Subject: Gantry robot for our dispensing valves

Hello,

We make dispensing valves and controllers and sell them through dealers, who build them into small assembly lines. The dealers keep asking for a robot to carry the valve. We want an open three-axis gantry robot that bolts to their machine tables, about 300 a year.

It should cover 500 mm across, 600 mm front to back and 150 mm up and down, at 800 mm/s level and 400 mm/s vertically. It carries 5 kg, centred within 50 mm of the mounting face, and must return to a point within 0.02 mm. Product carriers 700 mm wide and 120 mm high pass beneath it from front to back. With every axis sweeping, it has to stay within 1,250 mm wide, 1,400 mm deep and 850 mm high, leads aside. It may weigh 65 kg, which is what the dealers' hoists lift. Their tables are ordinary: expect the two sides to run 0.2 mm out of parallel.

Our valve brackets take M4 screws on a 40 x 74 mm rectangle or a 40 mm circle, and a 4 mm centre pin. The valve needs 24 V and air by 6 mm tube. Our cabinet has three 200 V servo drives for up to 400 W each, and its leads must unplug at the robot. The tool must not drop when the stop button cuts the power. Metal covers over wiring must be earthed to EN 60204-1.

Expect dry indoor halls at 10 to 35 °C, and 4,000 hours a year at an average of 300 mm/s. Greasing must not need covers off.

We are a machine shop with a few fitters. Our largest machine takes 1,200 mm. Tooling for the whole robot may cost 60,000 euros, and one robot without its cabinet should cost us no more than 7,500 euros.

Regards

---

Y runs front to back, X across, Z upright. Sizes are in mm.

**1. What has to be moved**

I allow 18.5 kg for the beam with its drive, 6.8 kg for the Z body, 2.1 kg for the Z slide and 5 kg of payload. These are estimates. With working ramps of 5 m/s²:

- Y: 32.4 kg × 5 = 162 N
- X: 13.9 kg × 5 = 70 N
- Z: 7.1 kg × (9.8 + 5) = 105 N

**2. Two legs, one drive**

A beam held at one end only would leave the carriers' path open on one side. But the head and payload at full reach weigh 13.9 × 9.81 × 0.684 m = 93 N m on the Y guides. Across rails 46 apart that is a standing 2 kN up on one and down on the other, before the beam's own weight, and every bit of tilt lowers the needle. So the far end gets a support rail, 895 from the Y axis.

A second motor on that side would pull the beam evenly, but the cabinet has three drives. One Y drive must do, and it yaws the beam. Peak thrust is 1,074 N. By estimate a tenth of it goes into spinning up screw and motor, and with the head at full reach the moving mass is centred 0.49 m out: 1,074 × 0.9 × 0.49 is about 470 N m. The Y guide blocks therefore stand 120 apart: 470 / 0.12 / 2 = 2 kN each, against a static rating of 9.7 kN.

**3. A far end that does not fight**

Two rigid legs on tables 0.2 out of parallel would jam the guides. The beam's free end stands on a blade of hard stainless strip, 50 wide, 1.5 thick and 60 free. It is stiff upward and along Y. Sideways its stiffness is 12EI/L³ = 12 × 193,000 × 14.1 / 60³ = 151 N/mm, so 0.2 costs 30 N. The Y module leads and the support rail only carries.

**4. Ball screws**

A toothed belt is cheaper and fast enough, but seal friction stretches it one way or the other, by an amount that changes with position. For 0.02 I choose ball screws with preloaded nuts, coupled directly to the motors. Both speeds need 2,400 rpm.

| Axis | Motor | Screw, diameter x lead | Rated / peak thrust | Needed |
|---|---|---|---|---|
| Y | 400 W | 15 x 20 | 359 / 1,074 N | 162 N |
| X | 200 W | 15 x 20 | 181 / 537 N | 70 N |
| Z | 100 W, brake | 12 x 10 | 181 / 537 N | 105 N |

Thrust is torque × 2π / lead × 0.9. The large couplings carry 5 N m against a peak of 3.8. A pair of angular contact bearings fixes each screw at the motor end. The other bearing can slide, because from 20 to 35 °C an aluminium body outgrows the Y screw's 889 between bearings by about 0.15.

**5. One module for X and Y**

The cost aim and the tooling limit decide this. Both axes use the same 86 x 56 section, so three extrusion dies (body, cover, carriage) serve two axes. End block, end cap, motor housing, retainer, collar and motor cover are each used twice. The carriage's wings leave through an 8 high slot on each side, under a rigid cover. A sliding steel band would seal better, but it wears and must come off for greasing. Through the slot, a needle nozzle reaches the nut's nipple.

**6. Height and beam**

Plates of 15 and risers of 57 put the Y module's seat at 72. Carriage and saddle then bring the beam's underside to 150, which is 30 above the carriers. The base plates leave 785 between them.

The payload hangs up to 249 ahead of the beam's middle and twists it with 12 N m. An open module body would twist too easily on its own, so it is bolted to a closed beam, 60 x 140. In solid bar that beam would weigh 22 kg, a third of the limit. The extrusion has about 2,300 mm² of metal: 2,300 × 970 × 2.7 g/cm³ = 6 kg. A slanted inner web keeps its section square, and pads stand where screws and dowels go.

**7. The Z axis**

One 15 mm rail with two blocks 58 apart guides the slide. The screw stands straight in front of the rail, 46 ahead of the back plate, and carries the weight there. The payload's centre is 149 ahead of the plate, so at rest it puts 50 N × 0.103 m / 0.058 m = 89 N on each block. Without power, 7.1 kg turns the screw with 70 N × 0.01 m / 2π = 0.11 N m. The motor's brake closes when its supply is cut; I count on about 0.32 N m from it, still to be confirmed.

**8. Running out of stroke**

Limit switches trip 2 outside the stroke. From 800 mm/s X and Y then need about 13.5 to stop, by estimate, and their urethane stops stand 15 beyond the switch. Z needs about 3 from 400 mm/s and has 4. The switches are normally closed, so a cut lead also stops the axis.

**9. Lines that unplug**

A Y chain with nine lines and an X chain with six carry every line that travels. Their radii of 125 and 90 are 18 and 13 times the thickest cable. Eleven sockets and unions sit in a box at the rear of the chain tray, with an earth bar on top. Tool socket and air outlet sit high on the head, so the valve's leads have slack for the Z stroke.

**Making 300 a year**

- Risers, beam, module bodies, covers, carriages and saddle: 6063 extrusions from seven dies, with 0.3 of stock on the seats that are then milled. The longest milled seat is 970.
- Plates, housings, Z carriage and slide: 6061 bar, sawn or milled. Castings would need patterns and still the same boring.
- Motor covers, Z cover and connector box: 5052 sheet, laser-cut and folded, painted. Caps and blade clamps: laser-cut 5052. Chain brackets: bent mild steel.
- Retainers and collars: turned free-cutting steel.
- Z cap: ABS, the only piece that needs a mould of ours.
- Bought: motors, screws, guides, bearings, couplings, chains, connectors, switches.

**Assembly**

1. Build the X and Y modules on the bench. The end cap goes on only after the motor housing, so that an anvil can back the screw while the fixed bearings are pressed on.
2. Fit caps and chain tray to the drive riser. Pin and screw the Y module to it, then add the plate. Build the follower side.
3. Fit saddle, bracket and beam. Square the beam, then set the blade straight in the hanger's slots.
4. Pin the X module to the beam, and the bench-built Z unit to the X carriage.
5. Fit the chains, plug in the lines, and close clamp, box, Z cover and cap.

**Service**

The 15 mm guides carry lubricators for 20,000 km. At 4,320 km a year that is 4.6 years. The support block has a side nipple, and Z is greased through a plugged hole with the slide up.

**Check against the brief**

- Stroke 500 x 600 x 150: met.
- Payload 5 kg: met on thrust. Guide life, and the tool's sinking of about 0.05 at mid-span, are to be tested.
- Speed: thrust and motor speed suffice, with 2,400 rpm needed and about 3,000 rated (400 W / 1.27 N m); whirl of the long Y screw at 2,400 rpm is to be tested.
- Repeatability 0.02: to be tested.
- Carriers 700 x 120: met, with 785 x 150 free.
- Envelope: met, at 1,108 wide, about 1,240 deep with the Y chain's loop fully forward, and 769 high.
- Mass 65 kg: met by estimate. I state 55 kg, which the pieces add up to. The lines come on top, so weigh the first robot.
- Sides 0.2 out of parallel: met sideways, for 30 N. In height the blade does not give, so there the plates must be shimmed true. The buyer has yet to say whether the dealers can do that.
- Valve pattern, 24 V, 6 mm air, three drives, unplugging leads: met, but for the cabinet's earth wire, which is screwed on. It must get a plug too, unless the buyer agrees to the screw.
- No drop without power: to be tested with 5 kg on the brake.
- Earthed covers: toothed washers bite through the paint; continuity to be tested, and the size of the 1.5 mm² earth wires to be checked against EN 60204-1 before release.
- 10 to 35 °C: met for screw growth, as the sliding bearing has 1 free for the 0.15.
- Greasing with covers on: met for the 4.6 years that the guides' lubricators last, missed after that. Before release the 15 mm guide blocks need grease lines to nipples outside the covers; their routes have to be worked out. The model still lacks these lines and nipples, as well as the guard and door switch described below.
- 4,000 hours a year: the guides' lubricators last 4.6 years; the life of screws and chains is to be tested.
- Largest machine 1,200: met; the longest piece is 1,018.
- 7,500 and 60,000 euros: not costed; pieces, dies and mould have to be priced before release. Shared module pieces, one Y drive, seven dies and one small mould serve them.
- 300 a year with a few fitters: not shown; the hours for machining and fitting have to be added up.
- Bolting to the tables: met, by clearance holes for four M8 screws in the drive plate and four M6 in the follower plate.

Trade-offs, and what stays open:

- The slots are open, and X's upper one faces up, so the robot suits dry halls only. The wings sweep them with up to 1,074 N and can crush a finger, so the robot may be released only for lines with a guard round it whose door switch cuts the drives and the Z brake's supply; how the guard's carrier openings keep hands out has to be worked out first.
- About 9 N on the middle of the Y cover uses up its clearance, so the cover must be made stiffer or set higher before release.
- The sensor boards' lamps can be read only with covers off, so the door switch must leave their 24 V on while the drives are dead.
- The Z cap keeps a gate scar on its rear.

design.py (build123d, millimetres) builds the pieces and their assembly, and ends with product, the parts list, where each made piece names the folder of its shop programs. Its other words: bodies: what moves as one, the first standing still; joins: how the copies of a body hold; joints: a tree, each at 0 in the pose drawn; stops: copies that meet at the end of a range; loops: pins that close a linkage; couples: gears, screws, belts and cables; cables: drawn only; order: each copy with the way it comes from, and how far; show: about six seconds of the product at work; stands: false if it is held, hung or bolted down; mounted: what a wall, door or bench holds; yearly: how many are made in a year; spec: the ratings, loads, sizes and flows of such a product; drives: what moves each axis; tools: tool points with their payload; tolerances: datums, sizes and fits that matter, by piece. Part 1 of 4:

FILE: design.py
"""Gantry dispensing robot: three ball screw axes, a support rail and two energy chains."""

import math
from collections import defaultdict, namedtuple

from build123d import *


# ---------------------------------------------------------------- holes
Holes = namedtuple("Holes", "kind d depth up at through sink")
AXES = {"+X": (1, 0, 0), "-X": (-1, 0, 0), "+Y": (0, 1, 0), "-Y": (0, -1, 0), "+Z": (0, 0, 1), "-Z": (0, 0, -1)}
PITCH = {3: 0.5, 4: 0.7, 5: 0.8, 6: 1, 12: 1}
CLEARANCE = {3: 3.4, 4: 4.5, 5: 5.5, 6: 6.6, 8: 9}
COUNTERBORE = {3: 6, 4: 8, 5: 9.5, 6: 11, 8: 14}
POINT = 0.18  # length of a 140 degree drill's point, in diameters
REAM_STOCK, REAM_SHORT = 0.2, 1.5
LEAD_IN = 0.5
DOWEL, DOWEL_LENGTH, DOWEL_DEPTH = 4, 12, 6
DOWEL_PRESS, DOWEL_SLIP, DOWEL_SLOT = 3.98, 4.03, 7  # the hole that keeps a dowel, the one that goes over it, and a slot's length
SIDES = (-1, 1)
BASE = (Align.CENTER, Align.CENTER, Align.MIN)
FRONT = (Align.CENTER, Align.MIN, Align.MIN)


def tapped(d, depth, up, at, through=False):
    return Holes("tap", d, depth, up, at, through, 0)


def clear(d, depth, up, at, sink=0):
    return Holes("clear", d, depth, up, at, True, sink)


def reamed(d, depth, up, at, through=False):
    return Holes("ream", d, depth, up, at, through, 0)


def grid(xs, ys, zs):
    return [(x, y, z) for x in xs for y in ys for z in zs]


def row(first, step, count):
    return [first + step * k for k in range(count)]


def pair(size, middle=0):
    return [middle - size / 2, middle + size / 2]


def circle(d, angle):
    """Width and height of the rectangle that four holes on a bolt circle make."""
    return d * math.cos(math.radians(angle)), d * math.sin(math.radians(angle))


# ---------------------------------------------------------------- base
SPAN = 895  # from the Y module's centre to the support rail's
PLATE_L, PLATE_T, DRIVE_PLATE_W, FOLLOWER_PLATE_W = 840, 15, 120, 100
DRIVE_PLATE_L, DRIVE_RISER_L = 920, 890
LEVEL = 72  # seats of the Y module and of the support rail
RISER_H = LEVEL - PLATE_T
RISER_Y, RISER_SETBACK = 15, 28
RISER_WALL, RISER_FOOT = 2.5, 11
DRIVE_TOP_W, DRIVE_TOP_T, DRIVE_WEB_W = 90, 8, 60
DRIVE_FLOOR, DRIVE_BOSS_W = 3, 13
SHELF_X, SHELF_T, SHELF_PAD, SHELF_WEB_T = -60, 7, 12, 4  # carries the tray
FOLLOWER_TOP_W, FOLLOWER_TOP_T, FOLLOWER_WEB_W = 50, 12, 40
RAIL_SHOULDER = 2  # the support rail's datum
RISER_CAP_T, RISER_CAP_INSET, RISER_CAP_SCREW_Z = 2, 7, 5.5
DRIVE_BOLT_YS, FOLLOWER_BOLT_YS, DRIVE_BOLT_X, BASE_PIN_OFFSET = row(60, 190, 5), row(60, 160, 5), 46, 14
DRIVE_MOUNT, FOLLOWER_MOUNT = (98, DRIVE_PLATE_L - 68), (78, PLATE_L - 24)
TRAY_X, TRAY_W, TRAY_Y, TRAY_T, TRAY_Z = -97, 100, 22, 10, 26
TRAY_L = 1018
TRAY_SCREW_X, TRAY_SCREW_YS, TRAY_ACCESS = -54, row(70, 195, 5), 16
STOP_W, STOP_L, STOP_H, STOP_RAMP, STOP_SCREWS = 20, 20, 28, 8, 10
BUMPER = 9  # length and height of the pad that catches the support block
SKIM = 0.3  # stock on the seats of extruded pieces

# Profile rails: 15 mm with self-lubricating ML15 and long MLG15 blocks inside the axes, HGR20 with an HGH20CA block as the support rail.
Guide = namedtuple("Guide", "rail_w rail_h pitch screw hole bore sink block_w block_l height gap across along thread deep")
ML15 = Guide(15, 10, 40, 3, 3.5, 6.5, 4.5, 32, 42, 16, 4, 25, 20, 3, 4)
MLG15 = ML15._replace(block_l=57, along=25)
HGR20 = Guide(20, 17.5, 60, 5, 6, 9.5, 8.5, 44, 80, 30, 4.6, 32, 36, 5, 6)
RAIL_PLUG_T, PLUG_PRESS = 2.5, 0.08
NIPPLE_D, NIPPLE_THREAD, NIPPLE_HEAD = 4, 4, (5, 3)
BLOCK_NIPPLE_AT = ((1 - HGR20.block_w) / 2, 33, 20)


def rail_holes(guide, length, start=0):
    count = int((length - guide.pitch / 2) // guide.pitch) + 1
    return row(start + (length - guide.pitch * (count - 1)) / 2, guide.pitch, count)


# ---------------------------------------------------------------- X and Y modules
# In a module's own frame x runs across, y from the free end toward the motor, and z up from its seat.
# One-sided drive: peak thrust yaws the Y carriage with 470 N m, which is 2 kN on each long block against a static rating of 9.7 kN.
Module = namedtuple("Module", "name stroke guide block_spacing carriage_l post_ys dowel_y rail_l bolt_pitch lap")
Y_AXIS = Module("Y", 600, MLG15, 120, 182, (-81, -33, 39), 12, 825, 200, 34)
X_AXIS = Module("X", 500, ML15, 50, 92, (-38, 38), 0, 635, 150, 42)
# A limit trips just outside the working stroke. From 800 mm/s the drive then stops in 13.5, and the buffer stands beyond that.
LIMIT_TRIP, RUN_OUT, HOME_INSET = 2, 15, 28
OVERTRAVEL = LIMIT_TRIP + RUN_OUT
MODULE_W, MODULE_H, WALL, WALL_H = 86, 56, 3, 34
FLOOR, LEDGE, CHANNEL_W, LEDGE_SCREWS = 7, 9, 61, 70
SIDE_LINE_Z, SIDE_LINE = 14, (2, 0.8)
COVER_T, COVER_LIP_T, COVER_LIP_Z = 2.5, 2, 42
COVER_TRACKS, COVER_TRACK = 30, (7, 0.8)
COVER_Z = MODULE_H - COVER_T
SCREW_Z = 36  # ball screw axis
RAIL_SPACING, RAIL_Y, RAIL_HOLE_POSITION = CHANNEL_W - ML15.rail_w, 20.5, 0.2
FIT = 0.3  # play of the dowelled blocks' tongues, and of the nut, which centres itself on the screw before it is tightened
KEEL_FIT = 0.04  # the keel takes the guide blocks' side load
END_CAP_T, END_CAP_CORNER, END_CAP_SCREWS, END_CAP_SCREW_Z = 4, 7, 66, 15
END_BLOCK_L, END_BLOCK_SCREWS, END_BLOCK_PINS, END_BLOCK_SEAT, INNER_W = 20, 50, 35, 13, 79
COVER_SCREW_Y = 5
BUFFER_D, BUFFER_BORE, BUFFER_L, BUFFER_SEAT = 28, 17, 8, 3
BUFFER_OUT = BUFFER_L - BUFFER_SEAT
# At the motor end two padded bolts reach past the ball nut and meet the carriage.
STOP_BOLT_L, STOP_BOLT_THREAD, STOP_BOLT_FLATS, STOP_PAD, STOP_BOLTS, STOP_BOLT_Z = 45, 9, 10, (14, 10), 64, 45.5
CARRIAGE_W, CARRIAGE_TOP, KEEL_H, POST_SCREWS = 78, 52.5, 6, 102
WING_W, WING_Z, WING_T, POST_W, POST_Z = 114, 35, 6, 12.5, 58
CARRIAGE_Z, KEEL_W = FLOOR + ML15.height, RAIL_SPACING - ML15.block_w - KEEL_FIT
MAGNET_W, MAGNET_L, MAGNET_H, MAGNET_PLAY = 5, 20, 3, 0.1  # long enough to hold a limit open all through the run-out
MAGNET_SEAT = (MAGNET_L + MAGNET_W + 2 * MAGNET_PLAY, MAGNET_W + MAGNET_PLAY)
SWITCH_W, SWITCH_L, SWITCH_H, SWITCH_R, SWITCH_PLAY = 8, 24, 10, 2, 0.1
SWITCH_EAR_X, SWITCH_EAR_H, SWITCH_SCREW_X = 14.5, 3, 10  # its screw stands beside the ball screw
DUCT_X, DUCT_W, DUCT_DEPTH, STRIP_T = -10, 8, 3.5, 1  # the covered slot for the switches' leads
SWITCH_POCKET_XS = (DUCT_X + DUCT_W / 2 - 1, SWITCH_EAR_X + SWITCH_PLAY)
SWITCH_POCKET = (SWITCH_POCKET_XS[1] - SWITCH_POCKET_XS[0], SWITCH_L + 2 * SWITCH_PLAY)

# Drive trains. Bearings are bore, outside, width; a coupling is outside, length, hub; a clip is its DIN 471 groove and thickness; motors follow the 60 and 40 mm servo flanges.
Train = namedtuple("Train", "d lead nut_d nut_out flange nut_circle nut_angle fixed floating shoulder lock_af lock_l end_d coupling clip")
LARGE = Train(15, 20, 28, 37, (48, 30, 10), 38, 22.5, (10, 26, 8), (10, 26, 8), 14, 16, 8, 8, (34, 38, 12), (9.6, 1))
SMALL = Train(12, 10, 24, 30, (40, 26, 8), 32, 30, (8, 22, 7), (6, 17, 6), 11.5, 14, 6.5, 6, (26, 32, 10), (5.7, 0.7))
Motor = namedtuple("Motor", "size length flange_t pilot pilot_l circle shaft shaft_l screw")
MOTOR_400 = Motor(60, 100, 7, 50, 3, 70, 14, 30, 5)
MOTOR_200 = MOTOR_400._replace(length=80)
MOTOR_100 = Motor(40, 122, 5, 30, 2.5, 46, 8, 25, 4)  # with brake
PLUG_H, PLUG_W, PLUG_L, POWER_PLUG_Y, ENCODER_PLUG_Y = 11, 14, 16, 46, 72
COLLAR_PLAY, COLLAR_EDGE, POCKET_R, WINDOW_R = 0.1, 0.3, 9, 6.5
NUT_SPIGOT, NUT_SEAT, SCREW_PLAY, COLLAR_L, JOURNAL_END = 6.5, 7, 2, 6, 1.5
JOURNAL_PRESS, NIP = 0.005, 0.4  # k5 journals; the fixed bearings stand out of their seat, so that the retainer clamps them
HOUSING_L, HOUSING_TOP, HOUSING_NOSE, HOUSING_FLANGE_T, HOUSING_GAP = 84, 66, 10, 12, 0.2
HOUSING_BEARING_Y, HOUSING_SHOULDER_D, CHAMBER_D, PILOT_DEPTH = 7, 20, 44, 4
HOUSING_SCREW_YS, HOUSING_PIN_X, HOUSING_PIN_YS, WINDOW, WINDOW_Y, WINDOW_DEPTH = (30, 72), 22, (10, 60), (30, 48), 52, 20
HOUSING_EAR_L, LEAD_NOTCH, LEAD_NOTCH_Z = 16, (17, 10), 28
HOUSING_W = CHANNEL_W - FIT
HOUSING_SIDE = (22, HOUSING_L)  # the cut that leaves flange and ear
CHAMBER_Y = HOUSING_BEARING_Y + 2 * LARGE.fixed[2] - NIP
RETAINER_D, RETAINER_T, RETAINER_CIRCLE, RETAINER_ANGLE = 42, 5, 34, 55
FLOAT_Y = 4  # floating bearing in its end block
HOOD_T, HOOD_GAP, HOOD_RELIEF = 1.5, 0.5, 1.5
MOTOR_COVER_L, MOTOR_COVER_TOP, MOTOR_COVER_RIM, MOTOR_COVER_R = 222, 70, 6, 14
MOTOR_COVER_W = MODULE_W + 2 * HOOD_T + 0.1
MOTOR_COVER_SLOT, MOTOR_COVER_SLOT_AT = (30, 10), (95, 47)
MOTOR_COVER_SCREW_YS, MOTOR_COVER_SCREW_Z = {"left": (12, 96), "right": (12,)}, 24
BOARD_L, BOARD_W, BOARD_T, BOARD_R, BOARD_HOLE, SPACER_H = 54, 24, 1.6, 2, 3.2, 3
BOARD_HOLES, BOARD_INLETS, BOARD_AT = [(-22, -7), (12, -7)], (-15, -3, 9), (50, 52)


def first_place(module):
    """The carriage's middle where the working stroke starts."""
    return END_BLOCK_L + BUFFER_OUT + OVERTRAVEL + module.carriage_l / 2


def housing_y(module):
    return first_place(module) + module.stroke + OVERTRAVEL + module.carriage_l / 2 + STOP_BOLT_L


def body_length(module):
    return housing_y(module) + HOUSING_L


def cover_length(module):
    return housing_y(module) + HOUSING_NOSE - 0.5


def screw_length(module):
    return housing_y(module) + HOUSING_BEARING_Y - FLOAT_Y


def switch_ys(first, stroke):
    """Far limit, home and near limit. A switch opens when the magnet's end comes over it."""
    out = LIMIT_TRIP + MAGNET_L / 2
    return [first - out, first + stroke - HOME_INSET, first + stroke + out]


def body_switch_ys(module):
    return switch_ys(first_place(module), module.stroke)


def body_bolt_ys(module):
    return row(50, module.bolt_pitch, 5)


def body_dowel_ys(module):
    return [200, module.stroke - 60]


# ---------------------------------------------------------------- beam
SADDLE_Y = 620
CARRIAGE_Y = SADDLE_Y + Y_AXIS.carriage_l / 2
BEAM_X, BEAM_L, BEAM_Y, BEAM_Z, BEAM_D, BEAM_H = -40, 970, 630, 150, 60, 140
BEAM_REAR = BEAM_Y + BEAM_D
BEAM_LEDGE, BEAM_LEDGE_H = 5, 36.5
BEAM_GROOVES = [(0, 128, 3, 1.5), (0, 73, 1.5, 0.6), (0, 41, 3, 1.5), (-BEAM_LEDGE, 12, 3, 1.5)]  # face, height, width, depth
BEAM_FRONT_T, BEAM_REAR_T, BEAM_TOP_T, BEAM_FLOOR_T, BEAM_WEB_Z, BEAM_WEB_T = 4, 2.5, 5, 3, 56, 2
BEAM_BRACE_Z, BEAM_DOWEL_PAD_H = 107, 10  # a slanted web from behind the X module's upper screws keeps the section square
BEAM_PAD_T, BEAM_PAD_H, BEAM_CORNER, BEAM_END_SCREWS = 10, 14, 13, (46, 126)
BEAM_BOLT_ZS, SADDLE_BOLT_XS, HANGER_BOLTS = (20, 50), (-25, 40), 44
BEAM_SLOT, BEAM_SLOT_R, BEAM_SLOT_X, BEAM_WINDOW_Z = (46, 28), 8, 460, 85  # in at the rear and up into the X chain
BEAM_EARTH_XS = (10, 400)
BEAM_END_T = 6
X_END, X_SCREW_Z = 772, 230
SADDLE_T, SADDLE_CHAMFER = 20, 4
SADDLE_L, UPRIGHT_T, UPRIGHT_H, UPRIGHT_R = 140, 16, 62, 6
SADDLE_YS = (SADDLE_Y - CARRIAGE_Y, SADDLE_Y + SADDLE_L - CARRIAGE_Y)

# The support block meets a bumper just as the Y carriage meets its buffer.
FOLLOWER_RISER_L = 2 * (STOP_L + BUMPER + OVERTRAVEL) + HGR20.block_l + Y_AXIS.stroke
SUPPORT_BLOCK_Y = CARRIAGE_Y - first_place(Y_AXIS) + STOP_L + BUMPER + OVERTRAVEL + HGR20.block_l / 2
SUPPORT_RAIL_L = 730
SUPPORT_RAIL_Y = RISER_Y + (FOLLOWER_RISER_L - SUPPORT_RAIL_L) / 2
BRACKET_W, BRACKET_Y = 74, 636
BRACKET_L, BRACKET_GAP = 56, 2  # it stays clear of the beam
BRACKET_Z = LEVEL + HGR20.height
BRACKET_H = BEAM_Z - BRACKET_GAP - BRACKET_Z
# The beam's free end stands on a spring blade, stiff upward and along Y. Sideways it gives 0.3 under 50 N, so the rails need not be true to each other.
BLADE_T, BLADE_W, BLADE_FREE, BLADE_GRIP, BLADE_SCREWS, BLADE_Y = 1.5, 50, 60, 24, 26, 706
BLADE_CLAMP_T, JAW_T, HANGER_W, HANGER_T, HANGER_FOOT, HANGER_SLOT = 6, 12, 64, 12, 10, 4
BLADE_H = BLADE_FREE + 2 * BLADE_GRIP
JAW_XS, BLADE_HOLE_YS = (-BLADE_T / 2 - JAW_T, -BLADE_T / 2), pair(BLADE_SCREWS, BLADE_W / 2)
HANGER_TOP = BRACKET_Z + BLADE_H - BEAM_Z

# ---------------------------------------------------------------- Z unit
# In its own frame x runs across, y up from the cover's foot, and z forward from the back plate's face.
Z_STROKE, Z_RUN_OUT = 150, 4  # from 400 mm/s the drive stops in 3
Z_OVERTRAVEL = LIMIT_TRIP + Z_RUN_OUT
Z_X, Z_FOOT = 212, 170
Z_COVER_D, Z_COVER_H, Z_COVER_T, Z_COVER_R = 104, 572, 2, 8
Z_NOTCH, Z_STEP_Y, Z_STEP_Z = (54, 97), 365, 8  # below the step the cover's sides are shallower
Z_LOW_SCREW_YS, Z_LOW_SCREW_Z, Z_HIGH_SCREW_YS = (12, 296), 16, (400, 560)
Z_LUG, Z_LUG_SCREW = (20, 14, 25), 14
Z_CAP_H, Z_CAP_LAND, Z_CAP_R, Z_CAP_EDGE = 27, 2, 95, 2
Z_CAP_WALL, Z_CAP_DRAFT, Z_CAP_FILLET = 2.5, 1, 1
Z_CAP_TONGUE, Z_CAP_SCREWS = (100, 12), 80  # its rear wall runs on down behind the back plate
Z_CAP_RIB, Z_CAP_RIB_DRAFT, Z_CAP_RIB_ROOT = (6, 1.3), 0.5, 0.6  # two ribs stand on the back plate
Z_CAP_GUIDE_YS, Z_CAP_GUIDE_L, Z_CAP_LEAD_IN, Z_CAP_PLAY = (30, 70), 6, 1.5, 0.3  # four reach down into the cover and centre the cap
BACK_T, BACK_W, BACK_LOW_W = 12, 120, 104
BACK_RELIEF_X, BACK_RELIEF_Y = -X_AXIS.carriage_l / 2, 120  # clears the X motor cover at the end of the stroke
Z_COVER_W = BACK_W + 2 * Z_COVER_T + 0.1
Z_FRONT, Z_CAP_GUIDE_X = Z_COVER_D - BACK_T, Z_COVER_W / 2 - Z_COVER_T - Z_CAP_PLAY
BACK_WINDOW, BACK_WINDOW_Y, BACK_FLOOR = (90, 70), 517, 3
Z_SCREW_Z, Z_RAIL_Y, Z_RAIL_L, Z_RAIL_PINS, Z_RAIL_PIN_DEPTH = 46, 22.5, 280, 240, 9
Z_END_Y, Z_END_D, Z_END_SCREWS, Z_END_PINS, Z_END_SEAT = 2, 64, 40, 56, 12
Z_CARRIAGE_W, Z_CARRIAGE_L, Z_CARRIAGE_TOP, Z_BLOCK_SPACING = 55, 120, 67, 58
Z_SWITCH_X, Z_STOP_BOLTS, Z_STOP_BOLT_Z = 23, 34, 22.5
Z_FIRST_PLACE = Z_END_Y + END_BLOCK_L + BUFFER_OUT + Z_OVERTRAVEL + Z_CARRIAGE_L / 2
Z_PLACE = Z_FIRST_PLACE + Z_STROKE
Z_MAGNET_Y = 44  # high on the carriage, so that switches and leads lie above the screws into the X carriage
Z_SWITCH_YS = switch_ys(Z_FIRST_PLACE + Z_MAGNET_Y, Z_STROKE)
Z_RETAINER_D, Z_RETAINER_T, Z_RETAINER_BORE, Z_RETAINER_CIRCLE = 44, 8, 17, 36
Z_HOUSING_Y = Z_PLACE + Z_OVERTRAVEL + Z_CARRIAGE_L / 2 + STOP_BOLT_L - NIP
Z_HOUSING_W, Z_HOUSING_L, Z_HOUSING_TOP, Z_SHOULDER_T, Z_WINDOW, Z_WINDOW_Y = 50, 67, 70, 3, (22, 42), 40
Z_HOUSING_SCREWS, Z_WINDOW_DEPTH = (34, 46), 16
Z_SCREW_L = Z_HOUSING_Y - Z_END_Y - FLOAT_Y
Z_DUCT_X, Z_DUCT_Y, Z_DUCT_L, Z_STRIP_Y, Z_STRIP_L = Z_SWITCH_X - DUCT_X, 274, 312, 267, 286
Z_BOARD_AT, Z_GLAND_AT, Z_GLAND_D, Z_GLAND_BORE, Z_EARTH_AT = (26, 462), (-36, 332), 24, 20, (-45, 420)
Z_GREASE_AT, Z_GREASE_D = (Z_PLACE + Z_CARRIAGE_L / 2 + SMALL.flange[2] / 2, Z_SCREW_Z), 10  # opposite the nut's nipple, with Z up
SLIDE_W, SLIDE_T, SLIDE_L, SLIDE_SCREWS, SLIDE_SCREW_YS = 50, 20, 286, 36, (-52, 30)
TOOL_W, TOOL_H, TOOL_T = 50, 86, 12
TOOL_HOLES, TOOL_SCREWS = (40, 74), 20

# ---------------------------------------------------------------- energy chains
# The links stop straight one way and at their chain's radius the other, so the upper run carries itself.
LINK_PITCH, LINK_H, CHEEK_T, CHEEK_R, LINK_PLAY, PIN_D, EYE_DEPTH = 40, 50, 3, 24, 0.2, 12, 2
CROSSBAR_L, CROSSBAR_T, OUTER_STOP = 17, 4, 0.02
CHAIN_LIFT = LINK_H / 2 + 0.3
FIXED_TAIL, MOVING_TAIL, TAIL_TIP, CHAIN_FOOT_T, CHAIN_FOOT_L, CHAIN_SCREW_INSET = 80, 50, 12, 5, 16, 14
FIXED_SCREW, MOVING_SCREW = 21, 32
RELIEF_T, RELIEF_TOP = 6, 8
LINE_D = {"power": 7, "encoder": 6, "sensors": 5, "valve": 5, "air": 6, "earth": 3, "lead": 2}
Y_LANES = {"Z sensors": -35, "Z encoder": -27, "Z power": -18, "tool valve": -9, "tool air": -1, "beam earth": 6,
           "X encoder": 13, "X sensors": 22, "X power": 32}
X_LANES = {"Z sensors": -15.5, "Z encoder": -9, "Z power": -1.5, "Z earth": 4.5, "tool valve": 9, "tool air": 15}
Chain = namedtuple("Chain", "name width links radius bend start origin heading lanes")
Y_CHAIN = Chain("Y", 93, 20, 125, 17.9, 1.5, (-95, 352, TRAY_Z + TRAY_T + CHAIN_LIFT), (0, -1, 0), Y_LANES)
X_CHAIN = Chain("X", 52, 16, 90, 25, 1, (515, BEAM_Y + BEAM_D / 2, BEAM_Z + BEAM_H + CHAIN_LIFT), (1, 0, 0), X_LANES)


def line_d(line):
    return LINE_D[line.split()[1]]


def link_stop(chain):
    return round(2 * math.degrees(math.asin(LINK_PITCH / 2 / chain.radius)), 2)


def loop_end(angles):
    """The moving end's reach and height, from the angle at each pivot."""
    slopes = [math.radians(sum(angles[:k])) for k in range(1, len(angles))]
    return LINK_PITCH * sum(map(math.cos, slopes)), LINK_PITCH * sum(map(math.sin, slopes))


def loop_angles(chain, first, bend):
    """The angle at each pivot of a loop that starts first links from the fixed end, and the moving end's reach and height."""
    last = first + 180 / bend
    angles = [bend * max(0, min(k + 0.5, last) - max(k - 0.5, first)) for k in range(chain.links + 1)]
    return angles, *loop_end(angles)


def chain_angles(chain, travel=0):
    """The angle at each pivot when the moving end has gone so far toward the loop."""
    first, bend = chain.start, chain.bend
    _, reach, height = loop_angles(chain, first, bend)
    for _ in range(12):
        angles, x, z = loop_angles(chain, first, bend)
        first, bend = first + (reach + travel - x) / (2 * LINK_PITCH), bend * z / height
    return angles


def rolled_to(chain, k):
    """The angles at the other pivots while pivot k passes between run and loop, but for the one that passes at the loop's other end."""
    count, height = round(180 / chain.bend), loop_end(chain_angles(chain))[1]
    way = 1 if k < count else -1
    angles = [link_stop(chain) * (0 <= (j - k) * way < count) for j in range(chain.links + 1)]
    for _ in range(80):  # the next pivot in the loop stays as far off its stop as the mounted height asks
        angles[k + way] += (loop_end(angles)[1] - height) / 10
    return {j: angles[j] for j in range(chain.links) if j not in (k, k + way * count)}


def chain_places(chain):
    """The fixed end, each link, and the moving end."""
    spots = [Location(Plane(chain.origin, x_dir=chain.heading, z_dir=(0, 0, 1)))]
    for k, angle in enumerate(chain_angles(chain)):
        spots.append(spots[-1] * Pos(LINK_PITCH * bool(k), 0, 0) * Rot(0, -angle, 0))
    return spots


def chain_screws(chain):
    return pair(chain.width - 2 * CHAIN_SCREW_INSET)


Y_CHAIN_END, X_CHAIN_END = (chain_places(chain)[-1].position for chain in (Y_CHAIN, X_CHAIN))
ANGLE_T, ANGLE_R = 4, 4  # chain brackets
Y_ANGLE_W, Y_ANGLE_REACH, Y_ANGLE_FOOT = 58, 104, 1
Y_ANGLE_H = round(Y_CHAIN_END.Z + CHAIN_LIFT - BEAM_Z, 2)
X_ANGLE_W, X_ANGLE_REACH, X_ANGLE_H, X_ANGLE_SCREW_Z = 40, 116, 74, (22, 50)
X_ANGLE_AT = (round(X_CHAIN_END.X - MOVING_SCREW - Z_X, 1), round(X_CHAIN_END.Z + CHAIN_LIFT - Z_FOOT, 2))

# ---------------------------------------------------------------- connectors
# Each line is a ready-made lead on a socket of its own, which comes out of its wall by one nut.
PORT_THREAD = {"power": 16, "encoder": 12, "sensors": 12, "valve": 12, "air": 12}
PORT_TAIL, PORT_COLLAR, PORT_NOSE, PORT_NUT, PORT_PLAY, LEAD_PLUG_L, LEAD_PLUG_ON = 20, 3, 16, 4, 0.4, 45, 7
BOX_L, BOX_H, BOX_R, BOX_SCREW_YS, BOX_LINE_Z = 140, 68, 3, (24, 120), 38
BOX_W, BOX_Y = TRAY_W + 2 * HOOD_T + 0.1, TRAY_Y + TRAY_L - BOX_L + 2
BOX_PORT_PITCH, BOX_PORT_ROWS, BOX_WINDOW, BOX_WINDOW_Y, BOX_WINDOW_R, BOX_WINDOW_PITCH = 25, 26, (56, 20), 75, 6, 17
CHAIN_LINES, Y_LINES = [line for line in Y_LANES if "earth" not in line], ["Y power", "Y encoder", "Y sensors"]
REAR_PORTS = {line: (x, BOX_L - HOOD_T, z) for line, (x, _, z) in zip(CHAIN_LINES, grid(row(-1.5 * BOX_PORT_PITCH, BOX_PORT_PITCH, 4), [0], pair(BOX_PORT_ROWS, BOX_LINE_Z)))}
SIDE_PORTS = {line: (HOOD_T - BOX_W / 2, y, BOX_LINE_Z) for line, y in zip(Y_LINES, row(BOX_WINDOW_Y - BOX_PORT_PITCH, BOX_PORT_PITCH, 3))}
WINDOW_LANES = dict(zip(Y_LINES, row(-BOX_WINDOW_PITCH, BOX_WINDOW_PITCH, 3)))
# The cable clamp's two halves shut the box's front and squeeze each jacket.
CLAMP_W, CLAMP_T, CLAMP_H, CLAMP_R, CLAMP_NIP, CLAMP_SCREWS, CLAMP_SINK = TRAY_W - 0.4, 12, BOX_LINE_Z - TRAY_T, 2, 0.2, 88, 18
CLAMP_LANES = {line: Y_CHAIN.origin[0] + Y_LANES[line] - TRAY_X for line in CHAIN_LINES}
EARTH_BAR, EARTH_BAR_Y, EARTH_BAR_XS = (80, 10, 6), 24, row(-32, 16, 5)  # on the box's top; the outer holes hold it
TRIM_T, TRIM_LIP = 1, 2.5  # grommets
# On the beam's rear the Y chain's leads plug into those of the X chain.
TRUNK_X, TRUNK_L, TRUNK_Z, TRUNK, TRUNK_T, TRUNK_MOUTH = 80, 220, 88, (30, 42), 1.5, 12
JUNCTION_X, JUNCTION_FOOT, JUNCTION_REACH, JUNCTION_ZS, JUNCTION_SCREW_X = 350, 36, 65, (10, 117), -22
JUNCTION_PORTS = {"Z sensors": (0, 25, 53), "Z power": (0, 25, 78), "tool valve": (0, 25, 103), "Z encoder": (0, 50, 65), "tool air": (0, 50, 91)}
# The valve's lead and tube plug in high on the head, so that their slack for the Z stroke hangs above the tool.
TAB_X, TAB_Z = -92, 18
TOOL_PORTS = {"tool valve": (-76, ANGLE_T, 31), "tool air": (-76, ANGLE_T, 59)}


def port_d(line):
    return PORT_THREAD[line.split()[1]]


Y_MODULE = Pos(0, RISER_Y, LEVEL)
X_MODULE = Location(Plane((X_END, BEAM_Y, X_SCREW_Z), x_dir=(0, 0, 1), z_dir=(0, -1, 0)))
Z_UNIT = Location(Plane((Z_X, BEAM_Y - POST_Z - BACK_T, Z_FOOT), x_dir=(1, 0, 0), z_dir=(0, -1, 0)))
Y_PLACE, X_PLACE = CARRIAGE_Y - RISER_Y, X_END - Z_X
Z_BOARD = Pos(*Z_BOARD_AT, SPACER_H) * Rot(0, 0, 180)
HOUSING_BOARD = Location(Plane((-HOUSING_W / 2 - SPACER_H, *BOARD_AT), x_dir=(0, 1, 0), z_dir=(-1, 0, 0)))


def under_board(board):
    return [tuple(round(v, 3) for v in (board * Pos(x, y, -SPACER_H)).position) for x, y in BOARD_HOLES]


def bolt_circle(d, angle, y, z):
    across, high = circle(d, angle)
    return grid(pair(across), [y], pair(high, z))


# ---------------------------------------------------------------- the holes of each piece
def base_pin_ys(bolt_ys):
    return [bolt_ys[0] + BASE_PIN_OFFSET, bolt_ys[-1] - BASE_PIN_OFFSET]


def plate_holes(host, length, mount, xs, ys):
    """The dowel hole and its slot go right through: from below they take the host's pins."""
    ys = [RISER_Y + y for y in ys]
    return {"host": clear(host, PLATE_T, "+Z", grid(pair(mount[0]), pair(mount[1], length / 2), [PLATE_T]), host + 0.5),
            "riser": clear(6, PLATE_T, "-Z", grid(xs, ys, [0]), 6.5),
            "dowels": reamed(DOWEL_SLIP, PLATE_T, "+Z", grid(xs[-1:], base_pin_ys(ys)[:1], [PLATE_T]), True)}


DRIVE_PLATE_HOLES = plate_holes(8, DRIVE_PLATE_L, DRIVE_MOUNT, pair(DRIVE_BOLT_X), DRIVE_BOLT_YS)
FOLLOWER_PLATE_HOLES = plate_holes(6, PLATE_L, FOLLOWER_MOUNT, [0], FOLLOWER_BOLT_YS)
DRIVE_PLATE_SLOT = (DRIVE_BOLT_X / 2, RISER_Y + base_pin_ys(DRIVE_BOLT_YS)[1])
FOLLOWER_PLATE_SLOT = (0, RISER_Y + base_pin_ys(FOLLOWER_BOLT_YS)[1])


def riser_cap_xs(web):
    return pair(web - 2 * RISER_CAP_INSET)


def riser_holes(web, length, xs, ys):
    return {"plate": tapped(6, RISER_FOOT, "-Z", grid(xs, ys, [0]), True),
            "plate dowels": reamed(DOWEL_PRESS, DOWEL_DEPTH, "-Z", grid(xs[-1:], base_pin_ys(ys), [0])),
            "front cap": tapped(4, 10, "-Y", grid(riser_cap_xs(web), [RISER_SETBACK], [RISER_CAP_SCREW_Z])),
            "rear cap": tapped(4, 10, "+Y", grid(riser_cap_xs(web), [length - RISER_SETBACK], [RISER_CAP_SCREW_Z]))}


DRIVE_RISER_HOLES = {
    **riser_holes(DRIVE_WEB_W, DRIVE_RISER_L, pair(DRIVE_BOLT_X), DRIVE_BOLT_YS),
    "body": clear(5, RISER_H, "-Z", grid(pair(LEDGE_SCREWS), body_bolt_ys(Y_AXIS), [0]), RISER_H - DRIVE_TOP_T),
    "dowels": reamed(DOWEL_PRESS, DRIVE_TOP_T, "+Z", grid([0], body_dowel_ys(Y_AXIS), [RISER_H]), True),
    "tray": tapped(5, SHELF_T, "-Z", grid([TRAY_SCREW_X], [y - RISER_Y for y in TRAY_SCREW_YS], [RISER_FOOT - SHELF_T]), True),
    "earth": tapped(4, DRIVE_TOP_T, "-Z", [(0, DRIVE_RISER_L - RISER_SETBACK / 2, RISER_H - DRIVE_TOP_T)], True)}
STOP_YS = pair(FOLLOWER_RISER_L - STOP_L, FOLLOWER_RISER_L / 2)
FOLLOWER_RISER_HOLES = {
    **riser_holes(FOLLOWER_WEB_W, FOLLOWER_RISER_L, [0], FOLLOWER_BOLT_YS),
    "rail": tapped(5, FOLLOWER_TOP_T, "+Z", grid([0], rail_holes(HGR20, SUPPORT_RAIL_L, SUPPORT_RAIL_Y - RISER_Y), [RISER_H]), True),
    "stops": clear(4, FOLLOWER_TOP_T, "+Z", grid(pair(STOP_SCREWS), STOP_YS, [RISER_H]))}
STOP_HOLES = {"riser": tapped(4, 10, "-Z", grid(pair(STOP_SCREWS), [0], [0]))}
TRAY_HOLES = {
    "shelf": clear(5, TRAY_T, "+Z", grid([TRAY_SCREW_X - TRAY_X], [y - TRAY_Y for y in TRAY_SCREW_YS], [TRAY_T]), 5.5),
    "chain": tapped(4, TRAY_T, "+Z", grid([Y_CHAIN.origin[0] - TRAY_X + x for x in chain_screws(Y_CHAIN)], [Y_CHAIN.origin[1] + FIXED_SCREW - TRAY_Y], [TRAY_T]), True),
    "clamp": tapped(4, TRAY_T, "+Z", grid(pair(CLAMP_SCREWS), [BOX_Y + CLAMP_T / 2 - TRAY_Y], [TRAY_T]), True),
    **{side: tapped(3, 8, up, grid([x], [BOX_Y - TRAY_Y + y for y in BOX_SCREW_YS], [TRAY_T / 2]))
       for side, up, x in (("box left", "-X", -TRAY_W / 2), ("box right", "+X", TRAY_W / 2))}}
TRAY_NOTCHES = grid([-DRIVE_MOUNT[0] / 2 - TRAY_X], pair(DRIVE_MOUNT[1], DRIVE_PLATE_L / 2 - TRAY_Y), [TRAY_T])
CLAMP_HOLES = {"tray": clear(4, CLAMP_H, "+Z", grid(pair(CLAMP_SCREWS), [0], [CLAMP_H]), CLAMP_SINK)}


def body_holes(module):
    housing = housing_y(module)
    cover_ys = {side: [housing - module.lap + y for y in ys] for side, ys in MOTOR_COVER_SCREW_YS.items()}
    pins = grid(pair(END_BLOCK_PINS), [END_BLOCK_L / 2], [FLOOR]) + grid([HOUSING_PIN_X], [housing + y for y in HOUSING_PIN_YS], [FLOOR])
    return {
        "seat": tapped(5, LEDGE, "-Z", grid(pair(LEDGE_SCREWS), body_bolt_ys(module), [0]), True),
        "dowels": reamed(DOWEL_SLIP, FLOOR, "+Z", grid([0], body_dowel_ys(module)[1:], [FLOOR]), True),
        "bearing dowels": reamed(DOWEL_PRESS, FLOOR, "+Z", pins, True),
        "rails": tapped(3, FLOOR, "+Z", grid(pair(RAIL_SPACING), rail_holes(ML15, module.rail_l, RAIL_Y), [FLOOR]), True),
        "switches": tapped(3, FLOOR - DUCT_DEPTH, "+Z", grid([SWITCH_SCREW_X], body_switch_ys(module), [FLOOR - DUCT_DEPTH]), True),
        "end block": tapped(5, FLOOR, "-Z", grid(pair(END_BLOCK_SCREWS), [END_BLOCK_L / 2], [0]), True),
        "housing": tapped(5, LEDGE, "-Z", grid(pair(LEDGE_SCREWS), [housing + y for y in HOUSING_SCREW_YS], [0]), True),
        "cover left": tapped(3, WALL, "-X", grid([-MODULE_W / 2], cover_ys["left"], [MOTOR_COVER_SCREW_Z]), True),
        "cover right": tapped(3, WALL, "+X", grid([MODULE_W / 2], cover_ys["right"], [MOTOR_COVER_SCREW_Z]), True)}


def cover_holes(module):
    deep = COVER_TRACK[1]
    return {"ends": clear(3, COVER_T - deep, "+Z", grid(pair(COVER_TRACKS), [COVER_SCREW_Y, housing_y(module) + COVER_SCREW_Y], [MODULE_H - deep]))}


END_BLOCK_HOLES = {
    "body": clear(5, COVER_Z - FLOOR, "+Z", grid(pair(END_BLOCK_SCREWS), [END_BLOCK_L / 2], [COVER_Z]), 18),
    "dowels": reamed(DOWEL_SLIP, DOWEL_DEPTH + 1, "-Z", grid(pair(END_BLOCK_PINS), [END_BLOCK_L / 2], [FLOOR])),
    "cover": tapped(3, 7.5, "+Z", grid(pair(COVER_TRACKS), [COVER_SCREW_Y], [COVER_Z])),
    "cap": tapped(4, 10, "-Y", grid(pair(END_CAP_SCREWS), [0], [END_CAP_SCREW_Z]))}
END_CAP_HOLES = {"block": clear(4, END_CAP_T, "-Y", grid(pair(END_CAP_SCREWS), [-END_CAP_T], [END_CAP_SCREW_Z]))}
HOUSING_HOLES = {
    "body": clear(5, HOUSING_FLANGE_T, "+Z", grid(pair(LEDGE_SCREWS), HOUSING_SCREW_YS, [LEDGE + HOUSING_FLANGE_T])),
    "dowels": reamed(DOWEL_SLIP, DOWEL_DEPTH + 1, "-Z", grid([HOUSING_PIN_X], HOUSING_PIN_YS, [FLOOR + HOUSING_GAP])),
    "cover": tapped(3, 7.5, "+Z", grid(pair(COVER_TRACKS), [COVER_SCREW_Y], [COVER_Z])),
    "motor": tapped(MOTOR_400.screw, 11, "+Y", bolt_circle(MOTOR_400.circle, 45, HOUSING_L, SCREW_Z)),
    "retainer": clear(3, CHAMBER_Y, "-Y", bolt_circle(RETAINER_CIRCLE, RETAINER_ANGLE, 0, SCREW_Z)),
    "stop bolts": tapped(6, STOP_BOLT_THREAD + 2, "-Y", grid(pair(STOP_BOLTS), [0], [STOP_BOLT_Z])),
    "board": tapped(3, 7, "-X", under_board(HOUSING_BOARD))}
RETAINER_HOLES = {"housing": tapped(3, RETAINER_T, "+Z", grid(*map(pair, circle(RETAINER_CIRCLE, RETAINER_ANGLE)), [RETAINER_T]), True)}
Z_RETAINER_HOLES = {"housing": clear(3, Z_RETAINER_T, "+Z", grid(*map(pair, circle(Z_RETAINER_CIRCLE, 45)), [Z_RETAINER_T]))}


def block_holes(guide, xs, ys, z):
    return [spot for x in xs for y in ys for spot in grid(pair(guide.across, x), pair(guide.along, y), [z])]


def carriage_holes(module):
    return {
        "blocks": clear(3, CARRIAGE_TOP - CARRIAGE_Z, "+Z", block_holes(module.guide, pair(RAIL_SPACING), pair(module.block_spacing), CARRIAGE_TOP), 3),
        "posts": tapped(5, 12, "+Z", grid(pair(POST_SCREWS), module.post_ys, [POST_Z])),
        "dowels": reamed(DOWEL_PRESS, DOWEL_DEPTH, "+Z", grid(pair(POST_SCREWS), [module.dowel_y], [POST_Z])),
        "nut": tapped(4, 11.5, "+Y", bolt_circle(LARGE.nut_circle, LARGE.nut_angle, module.carriage_l / 2, SCREW_Z))}


UPRIGHT_Y = BEAM_REAR - CARRIAGE_Y
SADDLE_HOLES = {
    "posts": clear(5, SADDLE_T, "+Z", grid(pair(POST_SCREWS), Y_AXIS.post_ys, [SADDLE_T]), 5.5),
    "dowels": reamed(DOWEL_SLIP, DOWEL_DEPTH + 1, "-Z", grid(pair(POST_SCREWS), [Y_AXIS.dowel_y], [0])),
    "beam": clear(6, UPRIGHT_T, "+Y", grid(SADDLE_BOLT_XS, [UPRIGHT_Y + UPRIGHT_T], [SADDLE_T + z for z in BEAM_BOLT_ZS]))}
BRACKET_HOLES = {
    "block": clear(5, BRACKET_H, "+Z", block_holes(HGR20, [0], [SUPPORT_BLOCK_Y - BRACKET_Y], BRACKET_H), BRACKET_H - 19.7),
    "blade": tapped(6, JAW_T, "+X", grid(JAW_XS[1:], [BLADE_Y - BRACKET_Y + y for y in BLADE_HOLE_YS], [BLADE_GRIP / 2]), True)}
HANGER_HOLES = {"blade": tapped(6, JAW_T, "+X", grid(JAW_XS[1:], [BLADE_Y - BEAM_REAR + y for y in BLADE_HOLE_YS], [HANGER_TOP - BLADE_GRIP / 2]), True)}
HANGER_SLOTS = clear(6, HANGER_T, "+Y", grid(pair(HANGER_BOLTS), [HANGER_T], BEAM_BOLT_ZS))
BEAM_END_AT = [(y, z) for y in pair(BEAM_END_SCREWS[0], BEAM_D / 2) for z in pair(BEAM_END_SCREWS[1], BEAM_H / 2)]
BEAM_HOLES = {
    "body": clear(5, BEAM_D, "+Y", grid([X_END - BEAM_X - y for y in body_bolt_ys(X_AXIS)], [BEAM_D], pair(LEDGE_SCREWS, X_SCREW_Z - BEAM_Z)), BEAM_D - BEAM_FRONT_T),
    "dowels": reamed(DOWEL_PRESS, DOWEL_DEPTH, "-Y", grid([X_END - BEAM_X - y for y in body_dowel_ys(X_AXIS)], [0], [X_SCREW_Z - BEAM_Z])),
    "uprights": tapped(6, BEAM_PAD_T, "+Y", grid([x - BEAM_X for x in (*SADDLE_BOLT_XS, *pair(HANGER_BOLTS, SPAN))], [BEAM_D], BEAM_BOLT_ZS), True),
    "junction": tapped(5, BEAM_PAD_T, "+Y", grid([JUNCTION_X + JUNCTION_SCREW_X - BEAM_X], [BEAM_D], BEAM_BOLT_ZS), True),
    "earth": tapped(4, 7, "+Y", grid([x - BEAM_X for x in BEAM_EARTH_XS], [BEAM_D], [BEAM_END_AT[-1][1]])),
    "chain": tapped(4, BEAM_TOP_T, "+Z", grid([X_CHAIN.origin[0] - FIXED_SCREW - BEAM_X], [BEAM_D / 2 + y for y in chain_screws(X_CHAIN)], [BEAM_H]), True),
    "left end": tapped(5, 12, "-X", [(0, y, z) for y, z in BEAM_END_AT]),
    "right end": tapped(5, 12, "+X", [(BEAM_L, y, z) for y, z in BEAM_END_AT])}
JUNCTION_HOLES = {"beam": clear(5, ANGLE_T, "+Y", grid([JUNCTION_SCREW_X], [ANGLE_T], BEAM_BOLT_ZS))}
BEAM_END_HOLES = {"beam": clear(5, BEAM_END_T, "+X", [(BEAM_END_T, y, z) for y, z in BEAM_END_AT])}
Y_ANGLE_HOLES = {
    "beam": clear(5, ANGLE_T, "-X", [(-ANGLE_T, y, z) for y, z in BEAM_END_AT]),
    "chain": tapped(4, ANGLE_T, "+Z", grid([Y_CHAIN.origin[0] - BEAM_X + x for x in chain_screws(Y_CHAIN)], [round(Y_CHAIN_END.Y, 2) + MOVING_SCREW - BEAM_Y], [Y_ANGLE_H + ANGLE_T]), True)}
X_ANGLE_HOLES = {
    "plate": clear(5, ANGLE_T, "+Y", grid([0], [ANGLE_T], X_ANGLE_SCREW_Z)),
    "chain": tapped(4, ANGLE_T, "+Z", grid([0], [POST_Z + BEAM_D / 2 + y for y in chain_screws(X_CHAIN)], [ANGLE_T]), True)}
Z_HOUSING_AT = grid(pair(Z_HOUSING_SCREWS[0]), pair(Z_HOUSING_SCREWS[1], Z_HOUSING_L / 2), [0])
Z_HOUSING_PINS = grid(pair(Z_HOUSING_SCREWS[0]), [Z_HOUSING_L / 2], [0])
BACK_HOLES = {
    "posts": clear(5, BACK_T, "+Z", grid(X_AXIS.post_ys, pair(POST_SCREWS, X_SCREW_Z - Z_FOOT), [0]), 5.5),
    "post dowels": reamed(DOWEL_SLIP, DOWEL_DEPTH + 0.5, "-Z", grid([X_AXIS.dowel_y], pair(POST_SCREWS, X_SCREW_Z - Z_FOOT), [-BACK_T])),
    "rail": tapped(3, 7.5, "+Z", grid([0], rail_holes(ML15, Z_RAIL_L, Z_RAIL_Y), [0])),
    "rail dowels": reamed(DOWEL_PRESS, BACK_T, "+Z", grid([-(ML15.rail_w + DOWEL) / 2], pair(Z_RAIL_PINS, Z_RAIL_Y + Z_RAIL_L / 2), [0]), True),
    "switches": tapped(3, 5, "+Z", grid([Z_SWITCH_X - SWITCH_SCREW_X], Z_SWITCH_YS, [-DUCT_DEPTH])),
    "board": tapped(3, 7.5, "+Z", under_board(Z_BOARD)),
    "end block": tapped(5, BACK_T, "-Z", grid(pair(Z_END_SCREWS), [Z_END_Y + END_BLOCK_L / 2], [-BACK_T]), True),
    "end block dowels": reamed(DOWEL_PRESS, BACK_T, "+Z", grid(pair(Z_END_PINS), [Z_END_Y + END_BLOCK_L / 2], [0]), True),
    "lugs": clear(4, BACK_T, "-Z", grid(pair(BACK_W - 2 * Z_LUG_SCREW), Z_LOW_SCREW_YS[1:], [-BACK_T])),
    "housing": clear(5, BACK_T, "-Z", [(x, Z_HOUSING_Y + y, -BACK_T) for x, y, _ in Z_HOUSING_AT], 5.5),
    "housing dowels": reamed(DOWEL_PRESS, BACK_T, "+Z", [(x, Z_HOUSING_Y + y, 0) for x, y, _ in Z_HOUSING_PINS], True),
    "chain bracket": tapped(5, BACK_T, "-Z", [(X_ANGLE_AT[0] + x, X_ANGLE_AT[1] + z, -BACK_T) for x, _, z in X_ANGLE_HOLES["plate"].at], True),
    "cap": tapped(3, 7.5, "-Z", grid(pair(Z_CAP_SCREWS), [Z_COVER_H - Z_CAP_TONGUE[1] / 2], [-BACK_T])),
    "earth": tapped(4, BACK_T, "+Z", [(*Z_EARTH_AT, 0)], True),
    "cover left": tapped(3, 8, "-X", grid([-BACK_W / 2], Z_HIGH_SCREW_YS, [-BACK_T / 2])),
    "cover right": tapped(3, 8, "+X", grid([BACK_W / 2], Z_HIGH_SCREW_YS, [-BACK_T / 2]))}
Z_LUG_HOLES = {"plate": tapped(4, 10, "-Z", [(-Z_LUG_SCREW, 0, 0)]), "cover": tapped(3, 8, "+X", [(0, 0, Z_LOW_SCREW_Z)])}
Z_END_HOLES = {
    "plate": clear(5, Z_END_D, "+Z", grid(pair(Z_END_SCREWS), [END_BLOCK_L / 2], [Z_END_D]), 34),
    "dowels": reamed(DOWEL_SLIP, DOWEL_DEPTH + 1, "-Z", grid(pair(Z_END_PINS), [END_BLOCK_L / 2], [0])),
    "cover left": tapped(3, 7, "-X", [(-BACK_W / 2, Z_LOW_SCREW_YS[0] - Z_END_Y, Z_LOW_SCREW_Z)]),
    "cover right": tapped(3, 7, "+X", [(BACK_W / 2, Z_LOW_SCREW_YS[0] - Z_END_Y, Z_LOW_SCREW_Z)])}
Z_END_ACCESS = [(x, y - Z_END_Y, Z_END_D) for x, y, _ in BACK_HOLES["posts"].at[::2]]

Z_HOUSING_HOLES = {
    "plate": tapped(5, 11, "-Z", Z_HOUSING_AT),
    "dowels": reamed(DOWEL_SLIP, DOWEL_DEPTH + 1, "-Z", Z_HOUSING_PINS),
    "motor": tapped(MOTOR_100.screw, 9, "+Y", bolt_circle(MOTOR_100.circle, 45, Z_HOUSING_L, Z_SCREW_Z)),
    "retainer": tapped(3, 9, "-Y", bolt_circle(Z_RETAINER_CIRCLE, 45, NIP, Z_SCREW_Z)),
    "stop bolts": tapped(6, STOP_BOLT_THREAD + 2, "-Y", grid(pair(Z_STOP_BOLTS), [NIP], [Z_STOP_BOLT_Z]))}
Z_CARRIAGE_HOLES = {
    "blocks": clear(3, Z_CARRIAGE_TOP - ML15.height, "+Z", block_holes(ML15, [0], pair(Z_BLOCK_SPACING), Z_CARRIAGE_TOP), 24.5),
    "slide": tapped(5, 12, "+Z", grid(pair(SLIDE_SCREWS), SLIDE_SCREW_YS, [Z_CARRIAGE_TOP])),
    "dowels": reamed(DOWEL_PRESS, DOWEL_DEPTH, "+Z", grid([0], SLIDE_SCREW_YS, [Z_CARRIAGE_TOP])),
    "nut": tapped(4, 9.5, "+Y", bolt_circle(SMALL.nut_circle, SMALL.nut_angle, Z_CARRIAGE_L / 2, Z_SCREW_Z))}
SLIDE_YS = [Z_PLACE + y for y in SLIDE_SCREW_YS]
SLIDE_HOLES = {
    "carriage": clear(5, SLIDE_T, "+Z", grid(pair(SLIDE_SCREWS), SLIDE_YS, [SLIDE_T]), 5.5),
    "carriage dowels": reamed(DOWEL_SLIP, DOWEL_DEPTH + 1, "-Z", grid([0], SLIDE_YS, [0])),
    "tool plate": tapped(4, 11, "+Z", grid(pair(TOOL_SCREWS), pair(TOOL_HOLES[1], TOOL_H / 2), [SLIDE_T])),
    "tool dowels": reamed(DOWEL_PRESS, DOWEL_DEPTH, "+Z", grid([0], pair(TOOL_HOLES[1], TOOL_H / 2), [SLIDE_T]))}
TOOL_PLATE_HOLES = {
    "slide": clear(4, TOOL_T, "+Z", grid(pair(TOOL_SCREWS), pair(TOOL_HOLES[1]), [TOOL_T]), 4.5),
    "valve": tapped(4, TOOL_T, "+Z", grid(pair(TOOL_HOLES[0]), [*pair(TOOL_HOLES[1]), 0], [TOOL_T]) + grid([0], pair(TOOL_HOLES[0]), [TOOL_T]), True),
    "dowels": reamed(DOWEL_SLIP, TOOL_T, "+Z", grid([0], [*pair(TOOL_HOLES[1]), 0], [TOOL_T]), True)}
Z_CAP_REAR = -BACK_T - Z_CAP_WALL
Z_CAP_HOLES = {"plate": clear(3, Z_CAP_WALL, "-Y", grid(pair(Z_CAP_SCREWS), [Z_CAP_REAR], [-Z_CAP_TONGUE[1] / 2]))}


def side_holes(width, thick, left, right=None):
    return {side: clear(3, thick, up, [(x, y, z) for y, z in spots])
            for side, up, x, spots in (("left", "-X", -width / 2, left), ("right", "+X", width / 2, right or left))}


Z_COVER_SCREWS = [(y, Z_LOW_SCREW_Z) for y in Z_LOW_SCREW_YS] + [(y, -BACK_T / 2) for y in Z_HIGH_SCREW_YS]
Z_COVER_HOLES = side_holes(Z_COVER_W, Z_COVER_T, Z_COVER_SCREWS)
MOTOR_COVER_HOLES = side_holes(MOTOR_COVER_W, HOOD_T, *[[(y, MOTOR_COVER_SCREW_Z) for y in ys] for ys in MOTOR_COVER_SCREW_YS.values()])
BOX_HOLES = side_holes(BOX_W, HOOD_T, [(y, TRAY_T / 2) for y in BOX_SCREW_YS])
BOX_EARTH = clear(4, HOOD_T, "-Z", grid(EARTH_BAR_XS[::4], [EARTH_BAR_Y], [BOX_H - HOOD_T]))


# ---------------------------------------------------------------- features
def turned(steps):
    """A solid of revolution about z, from (diameter, z) corners."""
    with BuildPart() as part:
        with BuildSketch(Plane.XZ):
            Polygon(*[(d / 2, z) for d, z in steps], align=None)
        revolve(axis=Axis.Z)
    return part.part


def facing(at, up):
    return Location(Plane(at, z_dir=AXES[up]))


def bore(up, at, steps):
    """Cuts a stepped round hole: (diameter, depth) corners from its mouth inward."""
    tool = turned([(0, 0), *[(d, -depth) for d, depth in steps], *([(0, -steps[-1][1])] if steps[-1][0] else [])])
    with Locations(*[facing(spot, up) for spot in at]):
        add(tool, mode=Mode.SUBTRACT)


def seat(d, depth, start=0):
    """The corners of a bore with a lead-in."""
    return [(d + 2 * LEAD_IN, start), (d, start + LEAD_IN), (d, depth)]


def pilot(holes):
    """Diameter and depth of the drill that goes first."""
    if holes.kind == "clear":
        return CLEARANCE[holes.d], holes.depth
    if holes.kind == "tap":
        return holes.d - PITCH[holes.d], holes.depth + (0 if holes.through else 3 * PITCH[holes.d])
    return round(holes.d - REAM_STOCK, 1), holes.depth + (0 if holes.through else REAM_SHORT)


def drill(table):
    for holes in table.values():
        d, depth = pilot(holes)
        if holes.kind == "clear":
            sink = [(COUNTERBORE[holes.d], 0), (COUNTERBORE[holes.d], holes.sink)] if holes.sink else []
            steps = sink + [(d, holes.sink), (d, depth)]
        else:
            steps = [(holes.d, 0), (holes.d, holes.depth)]
            steps += [] if holes.through else [(d, holes.depth), (d, depth), (0, depth + POINT * d)]
        bore(holes.up, holes.at, steps)


def slab(xs, ys, zs, mode=Mode.ADD):
    with Locations((sum(xs) / 2, sum(ys) / 2, sum(zs) / 2)):
        Box(abs(xs[1] - xs[0]), abs(ys[1] - ys[0]), abs(zs[1] - zs[0]), mode=mode)


def patch(xs, ys, mode=Mode.ADD):
    with Locations((sum(xs) / 2, sum(ys) / 2)):
        Rectangle(abs(xs[1] - xs[0]), abs(ys[1] - ys[0]), mode=mode)


def along_y(section, length, start=0, mode=Mode.ADD):
    extrude(Plane.XZ.offset(-start) * section, amount=length, dir=(0, 1, 0), mode=mode)


def pocket(plane, at, size, radius, depth):
    with BuildSketch() as outline:
        with Locations(at):
            RectangleRounded(*size, radius)
    extrude(plane * outline.sketch, amount=-depth, mode=Mode.SUBTRACT)


def slot(plane, at, size, depth, turn=0):
    with BuildSketch() as outline:
        with Locations(*at):
            SlotOverall(*size, rotation=turn)
    extrude(plane * outline.sketch, amount=depth, dir=-plane.z_dir, mode=Mode.SUBTRACT)


def port_holes(ports, up, thick):
    for line, at in ports.items():
        bore(up, [at], [(port_d(line) + PORT_PLAY, 0), (port_d(line) + PORT_PLAY, thick)])


# ---------------------------------------------------------------- base pieces
def base_plate(width, length, holes, slot_at):
    with BuildPart() as part:
        Box(width, length, PLATE_T, align=FRONT)
        chamfer(part.edges().group_by(Axis.Z)[-1], LEAD_IN)
        slot(Plane.XY.offset(PLATE_T), [slot_at], (DOWEL_SLOT, DOWEL_SLIP), PLATE_T, 90)  # the far dowel only clocks the riser
        drill(holes)
    return part.part


def make_drive_plate():
    return base_plate(DRIVE_PLATE_W, DRIVE_PLATE_L, DRIVE_PLATE_HOLES, DRIVE_PLATE_SLOT)


def make_follower_plate():
    return base_plate(FOLLOWER_PLATE_W, PLATE_L, FOLLOWER_PLATE_HOLES, FOLLOWER_PLATE_SLOT)


def drive_riser_section(stock=0):
    inside = DRIVE_WEB_W - 2 * RISER_WALL
    with BuildSketch() as section:
        patch(pair(DRIVE_WEB_W), (-stock, RISER_H))
        patch(pair(DRIVE_TOP_W), (RISER_H - DRIVE_TOP_T, RISER_H + stock))
        patch((SHELF_X, 0), (RISER_FOOT - SHELF_WEB_T, RISER_FOOT))
        patch((SHELF_X, SHELF_X + SHELF_PAD), (RISER_FOOT - SHELF_T, RISER_FOOT))
        patch(pair(inside), (RISER_FOOT, RISER_H - DRIVE_TOP_T), Mode.SUBTRACT)
        patch(pair(DRIVE_WEB_W - 2 * DRIVE_BOSS_W), (DRIVE_FLOOR, RISER_FOOT), Mode.SUBTRACT)
    return section.sketch


def follower_riser_section(stock=0):
    with BuildSketch() as section:
        patch(pair(FOLLOWER_WEB_W), (-stock, RISER_H))
        patch(pair(FOLLOWER_TOP_W), (RISER_H - FOLLOWER_TOP_T, RISER_H + stock))
        patch((-FOLLOWER_TOP_W / 2, stock - HGR20.rail_w / 2), (RISER_H, RISER_H + RAIL_SHOULDER))
        patch(pair(FOLLOWER_WEB_W - 2 * RISER_WALL), (RISER_FOOT, RISER_H - FOLLOWER_TOP_T), Mode.SUBTRACT)
    return section.sketch


def riser(section, length, top, holes):
    with BuildPart() as part:
        along_y(section, length)
        for ends in ((0, RISER_SETBACK), (length - RISER_SETBACK, length)):
            slab(pair(DRIVE_PLATE_W), ends, (0, RISER_H - top), Mode.SUBTRACT)
        drill(holes)
    return part.part


def make_drive_riser():
    return riser(drive_riser_section(), DRIVE_RISER_L, DRIVE_TOP_T, DRIVE_RISER_HOLES)


def make_follower_riser():
    return riser(follower_riser_section(), FOLLOWER_RISER_L, FOLLOWER_TOP_T, FOLLOWER_RISER_HOLES)


def riser_cap_outline(web, top):
    with BuildSketch() as outline:
        patch(pair(web), (HOOD_GAP, RISER_H - top - HOOD_GAP))
        fillet(outline.vertices(), 1)
        with Locations(*[(x, RISER_CAP_SCREW_Z) for x in riser_cap_xs(web)]):
            Circle(CLEARANCE[4] / 2, mode=Mode.SUBTRACT)
    return outline.sketch


def make_drive_riser_cap():
    with BuildPart() as part:
        extrude(riser_cap_outline(DRIVE_WEB_W, DRIVE_TOP_T), amount=RISER_CAP_T)
    return part.part


def make_follower_riser_cap():
    with BuildPart() as part:
        extrude(riser_cap_outline(FOLLOWER_WEB_W, FOLLOWER_TOP_T), amount=RISER_CAP_T)
    return part.part
